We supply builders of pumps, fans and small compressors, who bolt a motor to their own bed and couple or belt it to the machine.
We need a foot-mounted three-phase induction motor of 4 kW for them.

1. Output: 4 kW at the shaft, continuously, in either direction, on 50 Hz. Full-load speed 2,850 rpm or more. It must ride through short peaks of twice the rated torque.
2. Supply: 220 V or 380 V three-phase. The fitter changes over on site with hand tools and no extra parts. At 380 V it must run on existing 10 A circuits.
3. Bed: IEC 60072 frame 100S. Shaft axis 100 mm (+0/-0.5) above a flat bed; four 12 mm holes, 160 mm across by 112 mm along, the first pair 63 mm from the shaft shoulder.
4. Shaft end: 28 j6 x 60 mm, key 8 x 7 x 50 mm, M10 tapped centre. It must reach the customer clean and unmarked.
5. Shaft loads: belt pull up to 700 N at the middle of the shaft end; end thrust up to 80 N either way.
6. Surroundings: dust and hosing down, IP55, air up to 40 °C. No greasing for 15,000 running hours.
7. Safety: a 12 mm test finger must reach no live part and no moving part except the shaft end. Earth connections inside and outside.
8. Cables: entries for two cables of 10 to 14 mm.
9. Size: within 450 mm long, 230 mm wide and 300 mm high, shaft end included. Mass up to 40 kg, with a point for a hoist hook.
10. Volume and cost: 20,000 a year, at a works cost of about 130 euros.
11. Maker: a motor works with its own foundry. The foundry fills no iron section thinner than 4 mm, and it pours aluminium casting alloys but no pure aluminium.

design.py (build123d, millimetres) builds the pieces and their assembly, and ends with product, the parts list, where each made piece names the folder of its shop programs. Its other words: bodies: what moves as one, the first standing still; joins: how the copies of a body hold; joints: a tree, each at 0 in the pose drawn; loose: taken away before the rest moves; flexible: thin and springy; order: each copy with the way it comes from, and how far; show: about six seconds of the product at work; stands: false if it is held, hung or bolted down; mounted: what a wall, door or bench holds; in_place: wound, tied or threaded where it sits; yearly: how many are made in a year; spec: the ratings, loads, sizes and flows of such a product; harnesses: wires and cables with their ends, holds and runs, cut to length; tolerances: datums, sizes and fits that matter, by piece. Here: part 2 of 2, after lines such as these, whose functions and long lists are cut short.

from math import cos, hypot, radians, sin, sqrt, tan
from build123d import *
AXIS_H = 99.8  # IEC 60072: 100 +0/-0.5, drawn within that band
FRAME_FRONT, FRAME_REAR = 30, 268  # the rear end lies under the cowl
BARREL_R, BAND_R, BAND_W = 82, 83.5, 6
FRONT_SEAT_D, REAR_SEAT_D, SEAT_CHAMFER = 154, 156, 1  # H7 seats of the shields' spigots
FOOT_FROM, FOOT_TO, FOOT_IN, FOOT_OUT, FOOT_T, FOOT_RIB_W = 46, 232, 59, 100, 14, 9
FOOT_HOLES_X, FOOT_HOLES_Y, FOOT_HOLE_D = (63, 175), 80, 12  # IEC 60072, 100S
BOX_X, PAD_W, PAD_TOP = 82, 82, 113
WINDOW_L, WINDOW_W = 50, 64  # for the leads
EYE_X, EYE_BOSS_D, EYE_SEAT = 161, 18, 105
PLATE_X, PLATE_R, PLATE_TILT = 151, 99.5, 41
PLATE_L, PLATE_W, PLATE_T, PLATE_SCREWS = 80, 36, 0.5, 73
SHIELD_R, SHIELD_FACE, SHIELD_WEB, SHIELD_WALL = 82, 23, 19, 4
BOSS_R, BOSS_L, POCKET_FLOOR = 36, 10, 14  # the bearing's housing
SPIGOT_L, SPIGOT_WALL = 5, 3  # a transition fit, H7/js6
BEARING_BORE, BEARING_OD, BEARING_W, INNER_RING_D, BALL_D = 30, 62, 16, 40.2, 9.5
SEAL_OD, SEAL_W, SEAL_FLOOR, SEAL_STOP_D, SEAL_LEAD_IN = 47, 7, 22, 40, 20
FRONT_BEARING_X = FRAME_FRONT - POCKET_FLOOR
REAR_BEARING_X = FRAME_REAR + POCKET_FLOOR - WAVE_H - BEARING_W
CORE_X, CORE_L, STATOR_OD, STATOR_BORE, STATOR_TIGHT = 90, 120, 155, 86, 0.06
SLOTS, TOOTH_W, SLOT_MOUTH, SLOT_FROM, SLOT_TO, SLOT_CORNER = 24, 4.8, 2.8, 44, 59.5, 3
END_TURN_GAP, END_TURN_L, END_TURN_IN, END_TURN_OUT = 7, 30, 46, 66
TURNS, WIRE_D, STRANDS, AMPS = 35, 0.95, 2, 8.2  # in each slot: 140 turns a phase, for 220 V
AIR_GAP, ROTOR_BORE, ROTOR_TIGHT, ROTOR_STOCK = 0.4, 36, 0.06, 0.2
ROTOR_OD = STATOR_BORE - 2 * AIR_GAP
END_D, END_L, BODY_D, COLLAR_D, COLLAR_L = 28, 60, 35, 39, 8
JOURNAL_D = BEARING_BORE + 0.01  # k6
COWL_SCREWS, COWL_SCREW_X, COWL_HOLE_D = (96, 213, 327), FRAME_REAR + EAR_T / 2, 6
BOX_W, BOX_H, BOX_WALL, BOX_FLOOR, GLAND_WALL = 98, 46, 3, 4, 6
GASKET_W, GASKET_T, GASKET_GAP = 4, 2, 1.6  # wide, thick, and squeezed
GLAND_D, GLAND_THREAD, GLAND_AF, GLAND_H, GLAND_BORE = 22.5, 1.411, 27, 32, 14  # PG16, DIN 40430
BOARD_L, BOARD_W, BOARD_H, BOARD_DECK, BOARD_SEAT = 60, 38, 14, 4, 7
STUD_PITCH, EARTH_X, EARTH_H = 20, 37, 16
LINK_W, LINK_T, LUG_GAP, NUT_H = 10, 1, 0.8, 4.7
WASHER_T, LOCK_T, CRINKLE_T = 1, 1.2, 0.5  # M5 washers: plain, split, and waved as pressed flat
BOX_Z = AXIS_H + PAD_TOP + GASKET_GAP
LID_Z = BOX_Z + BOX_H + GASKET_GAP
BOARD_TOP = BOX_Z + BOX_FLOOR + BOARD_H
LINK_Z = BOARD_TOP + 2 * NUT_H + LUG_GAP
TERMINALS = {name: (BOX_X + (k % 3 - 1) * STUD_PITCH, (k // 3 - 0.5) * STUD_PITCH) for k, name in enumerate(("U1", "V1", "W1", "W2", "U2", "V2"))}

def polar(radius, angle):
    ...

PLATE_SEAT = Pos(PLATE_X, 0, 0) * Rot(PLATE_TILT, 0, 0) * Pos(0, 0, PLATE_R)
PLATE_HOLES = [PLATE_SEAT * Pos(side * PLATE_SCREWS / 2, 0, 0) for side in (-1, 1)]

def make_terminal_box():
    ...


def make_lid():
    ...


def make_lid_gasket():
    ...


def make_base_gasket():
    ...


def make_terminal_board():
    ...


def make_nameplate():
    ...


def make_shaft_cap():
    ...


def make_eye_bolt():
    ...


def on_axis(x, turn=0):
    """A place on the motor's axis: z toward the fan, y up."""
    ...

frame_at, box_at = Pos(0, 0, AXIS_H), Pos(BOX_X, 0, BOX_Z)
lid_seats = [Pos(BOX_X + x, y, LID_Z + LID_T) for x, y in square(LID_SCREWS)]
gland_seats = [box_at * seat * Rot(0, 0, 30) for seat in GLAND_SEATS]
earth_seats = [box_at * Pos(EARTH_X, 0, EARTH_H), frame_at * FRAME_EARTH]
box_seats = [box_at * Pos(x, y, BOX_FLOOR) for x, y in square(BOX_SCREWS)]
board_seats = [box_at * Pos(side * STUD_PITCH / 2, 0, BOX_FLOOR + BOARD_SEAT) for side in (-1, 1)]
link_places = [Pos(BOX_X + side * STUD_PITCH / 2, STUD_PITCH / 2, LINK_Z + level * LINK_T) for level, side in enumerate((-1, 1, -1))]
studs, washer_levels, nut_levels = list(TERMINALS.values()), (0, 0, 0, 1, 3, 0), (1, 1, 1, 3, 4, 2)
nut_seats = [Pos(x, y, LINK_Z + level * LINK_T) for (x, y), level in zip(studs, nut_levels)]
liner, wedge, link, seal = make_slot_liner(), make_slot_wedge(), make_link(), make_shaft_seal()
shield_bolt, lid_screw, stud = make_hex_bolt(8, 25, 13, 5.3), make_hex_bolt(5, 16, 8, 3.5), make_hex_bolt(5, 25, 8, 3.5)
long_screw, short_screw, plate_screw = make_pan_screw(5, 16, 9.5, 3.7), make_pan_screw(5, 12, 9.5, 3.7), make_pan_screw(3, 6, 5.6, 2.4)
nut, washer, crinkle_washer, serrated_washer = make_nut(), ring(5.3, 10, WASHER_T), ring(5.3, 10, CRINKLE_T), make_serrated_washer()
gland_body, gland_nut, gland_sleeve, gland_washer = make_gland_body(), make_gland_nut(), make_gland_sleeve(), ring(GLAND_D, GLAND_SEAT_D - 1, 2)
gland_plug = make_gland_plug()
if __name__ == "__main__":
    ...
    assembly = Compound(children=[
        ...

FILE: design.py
        box_at * Pos(0, 0, -(GASKET_GAP + GASKET_T) / 2) * make_base_gasket(),  # Base gasket-1
        box_at * make_terminal_box(),  # Terminal box-1
        *[seat * Pos(0, 0, LOCK_T) * long_screw for seat in box_seats],  # Box screw
        box_at * Pos(0, 0, BOX_FLOOR) * make_terminal_board(),  # Terminal board-1
        *[seat * Pos(0, 0, CRINKLE_T) * long_screw for seat in board_seats],  # Board screw
        *[Location((x, y, BOARD_TOP - BOARD_DECK), (180, 0, 0)) * stud for x, y in studs],  # Terminal stud
        *[Pos(x, y, z) * nut for z in (BOARD_TOP, LINK_Z - NUT_H) for x, y in studs],  # Terminal nut
        *[place * link for place in link_places],  # Link
        *[Pos(x, y, LINK_Z + level * LINK_T) * washer for (x, y), level in zip(studs, washer_levels)],  # Terminal washer
        *[seat * Pos(0, 0, LOCK_T) * nut for seat in nut_seats],  # Terminal nut
        *[seat * Pos(0, 0, WASHER_T + LOCK_T) * short_screw for seat in earth_seats],  # Earth screw
        Pos(BOX_X, 0, LID_Z - GASKET_T) * make_lid_gasket(),  # Lid gasket-1
        Pos(BOX_X, 0, LID_Z) * make_lid(),  # Lid-1
        *[seat * Pos(0, 0, WASHER_T) * lid_screw for seat in lid_seats],  # Lid screw
        *[seat * gland_washer for seat in gland_seats],  # Gland washer
        *[seat * gland_body for seat in gland_seats],  # Gland body
        *[seat * gland_sleeve for seat in gland_seats],  # Gland sleeve
        *[seat * gland_nut for seat in gland_seats],  # Gland nut
        *[seat * gland_plug for seat in gland_seats],  # Gland plug
        frame_at * Pos(EYE_X, 0, EYE_SEAT) * make_eye_bolt(),  # Lifting eye-1
        frame_at * PLATE_SEAT * make_nameplate(),  # Nameplate-1
        *[frame_at * hole * Pos(0, 0, PLATE_T) * plate_screw for hole in PLATE_HOLES],  # Nameplate screw
        on_axis(0) * make_shaft_cap(),  # Shaft cap-1
    ])


def copies(name, last, first=1):
    return [f"{name}-{k}" for k in range(first, last + 1)]


def put(names, way, travel):
    return {"put": [names] if isinstance(names, str) else names, "from": way, "travel": travel}


def made(folder, material, finish):
    return {"folder": folder, "material": material, "finish": finish}


def fit(at, size):
    return {"at": at, "size": size}


def level(at, place):
    return {"at": at, "place": place}


def lead(name, colour):
    """A sleeved winding lead: welded on, laced along the front end turns, up through the pad, to a ring lug."""
    x, y = TERMINALS[name]
    side, column = (1 if y > 0 else -1), (x - BOX_X) / STUD_PITCH
    lane, rise_y = CORE_X - END_TURN_GAP - END_TURN_L / 2 + 2 + 6 * column, side * (WINDOW_W + BOARD_W) / 4

    def on_turns(angle, lift, way):
        u, v = polar(END_TURN_OUT + lift, 90 - side * angle)
        return {"on": "Winding-1", "after": "Winding-1", "at": [lane, u, AXIS_H + v], way: [0, *polar(1, 90 + side * (90 - angle))]}

    return {"name": f"Lead {name}", "after": "Board screw-1",
            "ends": {"coil": {"by": "weld", **on_turns(60, 2.3, "out")},
                     "stud": {"on": f"Terminal stud-{list(TERMINALS).index(name) + 1}", "by": "ring M5", "at": [x, y, BOARD_TOP + NUT_H], "out": [*polar(1, side * (90 + 25 * column)), 0], "row": TOP}},
            "holds": {"lacing": {"by": "tape", **on_turns(36, 2.3, "along")}},
            "runs": [{"via": ["coil", 29, "lacing", 100, [(x + BOX_X) / 2, rise_y + side, BOX_Z], "stud"], "cover": "white sleeve"}],
            "wires": [[name, "coil.1", "stud.1", f"1.5 mm2 silicone 600 V {colour}", AMPS]]}


BLUE = "#0b3f94 paint"
BEARING = "deep groove ball bearing 6206-2Z C3, 30 x 62 x 16, C 19.5 kN, C0 11.2 kN"
GLAND = "white nylon finger gland PG16 with flat washer and blanking membrane, cable 10 to 14 mm"
DOME_THREAD = {"d": GLAND_D, "pitch": GLAND_THREAD, "from": [0, 0, 10], "to": [0, 0, 20]}
FRONT, REAR, TOP, BELOW, NEAR = [-1, 0, 0], [1, 0, 0], [0, 0, 1], [0, 0, -1], [0, -1, 0]
PLATE_WAY = [0, *polar(1, 90 + PLATE_TILT)]

product = {
    "name": "Foot-mounted three-phase induction motor, frame 100S, 4 kW",
    "yearly": 20000,
    "pieces": {
        "Frame": made("frame", "cast iron", BLUE),
        "Drive shield": made("drive_shield", "cast iron", BLUE),
        "Rear shield": made("rear_shield", "cast iron", BLUE),
        "Stator core": made("stator_core", "electrical steel M400-50A", "steel"),
        "Slot liner": made("slot_liner", "polyester film", "white plastic"),
        "Slot wedge": made("slot_wedge", "PET", "white plastic"),
        "Inner phase separator": made("inner_separator", "insulation winding", "white plastic"),
        "Outer phase separator": made("outer_separator", "insulation winding", "white plastic"),
        "Winding": made("winding", "copper winding", "copper"),
        "Shaft": made("shaft", "steel C45", "bright steel"),
        "Rotor core": made("rotor_core", "electrical steel M400-50A", "steel"),
        "Rotor cage": made("cage", "aluminium A356", "aluminium"),  # the best conductor that the foundry pours, with bars and rings sized for it
        "Fan": made("fan", "PP-GF30", "black plastic"),
        "Fan cowl": made("cowl", "steel DC01", BLUE),
        "Terminal box": made("terminal_box", "aluminium A380", BLUE),
        "Lid": made("lid", "aluminium A380", BLUE),
        "Base gasket": made("base_gasket", "rubber NBR", "black rubber"),
        "Lid gasket": made("lid_gasket", "rubber NBR", "black rubber"),
        "Terminal board": made("terminal_board", "BMC", "#3a2a22 plastic"),
        "Link": made("link", "brass C260", "brass"),
        "Nameplate": made("nameplate", "aluminium 1050-H14", "black paint"),
        "Shaft cap": {**made("shaft_cap", "LDPE", "#c4ad18 plastic"), "flexible": True},  # its wall gives 0.25 at the ribs
        "Bearing inner ring": {"bought": BEARING, "material": "bearing steel 100Cr6", "finish": "bright steel", "grams": 95},
        "Bearing outer ring": {"bought": BEARING, "material": "bearing steel 100Cr6", "finish": "bright steel", "grams": 105},
        "Wave washer": {"bought": "wave spring washer for bearing 6206, 61.6 x 52.3 x 0.7, free height 4, 120 N at 2.2", "material": "spring steel", "finish": "bright steel", "grams": 4.6},
        "Shaft seal": {"bought": "rotary shaft seal 30 x 47 x 7, type AS, nbr", "material": "rubber", "finish": "black rubber", "grams": 15.8},
        "Drive key": {"bought": "parallel key DIN6885 A 8 x 7 x 50, steel C45", "material": "steel C45", "finish": "bright steel", "grams": 21},
        "Fan key": {"bought": "parallel key DIN6885 A 8 x 7 x 20, steel C45", "material": "steel C45", "finish": "bright steel", "grams": 8},
        "Circlip": {"bought": "shaft circlip DIN 471 25 x 1.2, groove 23.9 x 1.3", "material": "spring steel", "finish": "blackened spring steel", "grams": 1.9, "flexible": True},
        "Shield bolt": {"bought": "ISO4017 M8x25", "finish": BLUE},
        "Spring washer": {"bought": "spring lock washer M8, DIN 127 B, 8.1 x 14.8 x 2", "material": "zinc steel", "finish": BLUE, "grams": 1.7},
        "Washer": {"bought": "ISO7089 M5", "finish": "zinc steel"},
        "Lock washer": {"bought": "spring lock washer M5, DIN 127 B, 5.1 x 9.2 x 1.2", "material": "zinc steel", "finish": "zinc steel", "grams": 0.4},
        "Crinkle washer": {"bought": "DIN137 M5", "finish": "zinc steel"},
        "Serrated washer": {"bought": "serrated lock washer M5, DIN 6798 J, 5.3 x 10", "material": "zinc steel", "finish": "zinc steel", "grams": 0.3},  # bites through the paint and earths the lid
        "Cowl screw": {"bought": "ISO7045 M5x12", "finish": "zinc steel"},
        "Earth screw": {"bought": "ISO7045 M5x12", "finish": "zinc steel"},
        "Box screw": {"bought": "ISO7045 M5x16", "finish": "zinc steel"},
        "Board screw": {"bought": "ISO7045 M5x16", "finish": "zinc steel"},
        "Lid screw": {"bought": "ISO4017 M5x16", "finish": "zinc steel"},
        "Nameplate screw": {"bought": "ISO7045 M3x6", "finish": "zinc steel"},
        "Terminal stud": {"bought": "ISO4017 M5x25", "material": "brass", "finish": "brass"},
        "Terminal nut": {"bought": "ISO4032 M5", "material": "brass", "finish": "brass"},
        "Terminal washer": {"bought": "ISO7089 M5", "material": "brass", "finish": "brass"},
        "Gland body": {"bought": GLAND, "material": "pa6", "finish": "white plastic", "grams": 8,
                       "threads": [{"male": True, "d": GLAND_D, "pitch": GLAND_THREAD, "from": [0, 0, 2], "to": [0, 0, -7]}, {"male": True, **DOME_THREAD}]},
        "Gland nut": {"bought": GLAND, "material": "pa6", "finish": "white plastic", "grams": 5, "threads": [{"male": False, **DOME_THREAD}]},
        "Gland sleeve": {"bought": GLAND, "material": "rubber", "finish": "black rubber", "grams": 1},
        "Gland washer": {"bought": GLAND, "material": "rubber", "finish": "black rubber", "grams": 1},  # drawn as squeezed
        "Gland plug": {"bought": "solid nylon plug for cable gland, pin 12 x 12, head 20 x 2", "material": "pa6", "finish": "black plastic", "grams": 2.3},
        "Lifting eye": {"bought": "motor eye bolt M8 x 13, ring 34, 70 kg, steel C15E, zinc-plated", "material": "forged steel C15E", "finish": "zinc steel", "grams": 33,
                        "threads": [{"male": True, "d": 8, "pitch": 1.25, "from": [0, 0, -13], "to": [0, 0, 0]}]},
    },
    "bodies": {
        "stator": ["Frame-1"],
        "rotor": ["Shaft-1", "Rotor core-1", "Rotor cage-1", *copies("Bearing inner ring", 2), "Drive key-1", "Fan key-1", "Fan-1", "Circlip-1"],
        "cap": ["Shaft cap-1"],
    },
    "joins": [
        ["Stator core-1", "Frame-1", "press"],
        # The glue is the baked varnish of the whole wound stator
        *[[name, "Stator core-1", "glue"] for name in copies("Slot liner", SLOTS)],
        *[["Winding-1", name, "glue"] for name in copies("Slot liner", SLOTS) + copies("Slot wedge", SLOTS) + copies("Inner phase separator", 2) + copies("Outer phase separator", 2)],
        ["Lid gasket-1", "Lid-1", "glue"],  # contact adhesive: the gasket comes off with the lid
        ["Rotor cage-1", "Rotor core-1", "overmould"],  # cast through the slots
        *[[name, "Shaft-1", "press"] for name in ("Rotor core-1", *copies("Bearing inner ring", 2), "Drive key-1", "Fan key-1", "Fan-1")],  # the core is shrunk on hot
        ["Shaft seal-1", "Drive shield-1", "press"],  # both seals are oversize when free, and drawn as they sit
        ["Shaft seal-2", "Rear shield-1", "press"],
        ["Circlip-1", "Shaft-1", "snap"],  # opened with pliers
        *[[f"Gland plug-{k}", f"Gland sleeve-{k}", "press"] for k in (1, 2)],  # the nut squeezes the sleeve onto the plug
    ],
    "joints": [
        {"name": "run", "type": "hinge", "on": "stator", "moves": "rotor", "at": [0, 0, AXIS_H], "axis": REAR},
        {"name": "uncap", "type": "slide", "on": "rotor", "moves": "cap", "at": [0, 0, AXIS_H], "axis": FRONT, "range": [0, 90], "loose": True},
    ],
    # Supply cable, earth wire, fuses and overload relay are the installer's.
    "harnesses": [lead(name, {"U": "brown", "V": "black", "W": "grey"}[name[0]]) for name in TERMINALS],
    "order": [
        {"put": ["Frame-1"]},
        {"group": "wound stator", "steps": [
            {"put": ["Stator core-1"]},
            put(copies("Slot liner", SLOTS), REAR, 140),
            put(copies("Slot wedge", SLOTS), REAR, 140),  # the inserter pushes them in with the coils, in one stroke
            {"put": ["Winding-1"], "in_place": "wound"},  # wound on formers and drawn in through the slot mouths
            *[put([f"Inner phase separator-{k}", f"Outer phase separator-{k}"], way, 35) for k, way in ((1, FRONT), (2, REAR))]]},
        put("@wound stator", REAR, 230),
        {"group": "rotor", "steps": [
            {"put": ["Rotor core-1"]},
            put("Rotor cage-1", REAR, 150),
            put("Shaft-1", FRONT, 270),  # the air-gap face is then ground from the shaft's centres, and the rotor is balanced
            put(["Bearing inner ring-1", "Bearing outer ring-1"], FRONT, 100),
            put(["Bearing inner ring-2", "Bearing outer ring-2"], REAR, 70)]},
        put("@rotor", REAR, 340),
        {"group": "drive end", "steps": [{"put": ["Drive shield-1"]}, put("Shaft seal-1", REAR, 40)]},
        put("@drive end", FRONT, 110),  # a fitting sleeve leads the seal over the shoulder; both spigots get sealing paste
        put(copies("Spring washer", 3), FRONT, 30),
        put(copies("Shield bolt", 3), FRONT, 45),
        {"group": "fan end", "steps": [{"put": ["Rear shield-1"]}, put("Shaft seal-2", FRONT, 40), put("Wave washer-1", FRONT, 30)]},
        put("@fan end", REAR, 80),
        put(copies("Spring washer", 6, 4), REAR, 30),
        put(copies("Shield bolt", 6, 4), REAR, 45),
        put(["Drive key-1", "Fan key-1"], TOP, 20),
        put("Fan-1", REAR, 45),
        put("Circlip-1", REAR, 20),
        put("Fan cowl-1", REAR, 100),
        *[put(f"{name}-{k}", [0, *polar(1, a)], 20) for k, a in enumerate(COWL_SCREWS, 1) for name in ("Washer", "Lock washer", "Cowl screw")],
        put("Base gasket-1", TOP, 20),
        put("Terminal box-1", TOP, 30),
        put(copies("Lock washer", 9, 6), TOP, 50),
        put(copies("Box screw", 4), TOP, 65),
        {"group": "board", "steps": [
            {"put": ["Terminal board-1"]},
            put(copies("Terminal stud", 6), BELOW, 40),
            put(copies("Terminal nut", 6), TOP, 25)]},
        put("@board", TOP, 50),
        put(copies("Crinkle washer", 2), TOP, 45),
        put(copies("Board screw", 2), TOP, 60),
        put(copies("Terminal nut", 12, 7), TOP, 30),
        put(["Link-1", *copies("Terminal washer", 3), "Terminal washer-6"], TOP, 25),
        put(["Link-2", "Terminal washer-4"], TOP, 25),
        put("Link-3", TOP, 25),
        put(["Terminal washer-5", *copies("Washer", 5, 4)], TOP, 35),
        put(copies("Lock washer", 5, 4) + copies("Lock washer", 15, 10), TOP, 35),
        put(copies("Terminal nut", 18, 13) + copies("Earth screw", 2), TOP, 45),
        {"group": "lid", "steps": [{"put": ["Lid-1"]}, put("Lid gasket-1", BELOW, 20)]},
        put("@lid", TOP, 20),
        put(copies("Serrated washer", 4), TOP, 10),
        put(copies("Lid screw", 4), TOP, 25),
        *[put([f"Gland {part}-{k}" for part in ("body", "washer", "sleeve", "nut")], NEAR, 20) for k in (1, 2)],
        put(copies("Gland plug", 2), NEAR, 20),
        put("Lifting eye-1", TOP, 25),
        put("Nameplate-1", PLATE_WAY, 15),
        put(copies("Nameplate screw", 2), PLATE_WAY, 15),
        put("Shaft cap-1", FRONT, 75),
    ],
    "show": [{"move": {"uncap": 90}, "seconds": 1.5}, {"move": {"run": 1800}, "seconds": 4.5, "steady": True}],
    "stands": False,
    "mounted": ["Frame-1"],
    # Frame, pockets and shoulders hold the wave washer's room to 0.3 either way.
    "tolerances": {
        "Frame": {"datums": [[FRAME_FRONT, 0, 2 - BAND_R], [CORE_X + CORE_L / 2, 0, -STATOR_OD / 2]],
                  "features": [fit([FRAME_FRONT + 3, 0, -FRONT_SEAT_D / 2], "H7"), fit([CORE_X + CORE_L / 2, 0, -STATOR_OD / 2], "JS7"), fit([FRAME_REAR - 3, 0, -REAR_SEAT_D / 2], "H7"),
                               level([FRAME_REAR, 0, 2 - BAND_R], 0.1), *[level([FOOT_HOLES_X[0], side * (FOOT_OUT - 4), -AXIS_H], 0.2) for side in (-1, 1)]]},
        "Stator core": {"features": [fit([(STATOR_OD + STATOR_TIGHT) / 2, 0, CORE_L / 2], "js6")]},
        "Rotor core": {"features": [fit([ROTOR_OD / 2, 0, CORE_L / 2], "js7"), fit([ROTOR_BORE / 2, 0, CORE_L / 2], "H7")]},
        **{name: {"datums": [[SHIELD_R - 2, 0, 0], [d / 2, 0, -SPIGOT_L / 2]],
                  "features": [fit([d / 2, 0, -SPIGOT_L / 2], "js6"), {**fit([BEARING_OD / 2, 0, 0], "H7"), "position": 0.02}, fit([SEAL_OD / 2, 0, SEAL_FLOOR - SEAL_W / 2], "H8"),
                               level([BEARING_OD / 2 - 3, 0, POCKET_FLOOR], 0.05)]}
           for name, d in (("Drive shield", FRONT_SEAT_D), ("Rear shield", REAR_SEAT_D))},
        "Shaft": {"datums": [[BODY_D / 2 - 1, 0, FRONT_BEARING_X + BEARING_W], [JOURNAL_D / 2, 0, FRONT_BEARING_X]],
                  "features": [fit([END_D / 2, 0, -END_L / 2], [-0.004, 0.009]),  # j6
                               *[fit([JOURNAL_D / 2, 0, x + BEARING_W / 2], "js5") for x in (FRONT_BEARING_X, REAR_BEARING_X)], level([BODY_D / 2 - 1, 0, REAR_BEARING_X], 0.1)]},
    },
    "spec": {
        "volts": 380, "watts": 4000, "rpm": 2880, "ip": 55, "grams": 30300, "size": [408, 204, 269],  # rated values; the watts are those at the shaft, the mass holds to 10%
        "mates": [["Frame-1", "IEC 100S feet"], ["Shaft-1", "keyed shaft 28", [-END_L / 2, 0, AXIS_H], FRONT]],  # the cap comes off first
        "loads": [{"joint": "run", "newton_metres": 13.3}, {"on": "Shaft-1", "newtons": 800, "way": BELOW, "at": [-END_L / 2, 0, AXIS_H]}],
    },
}
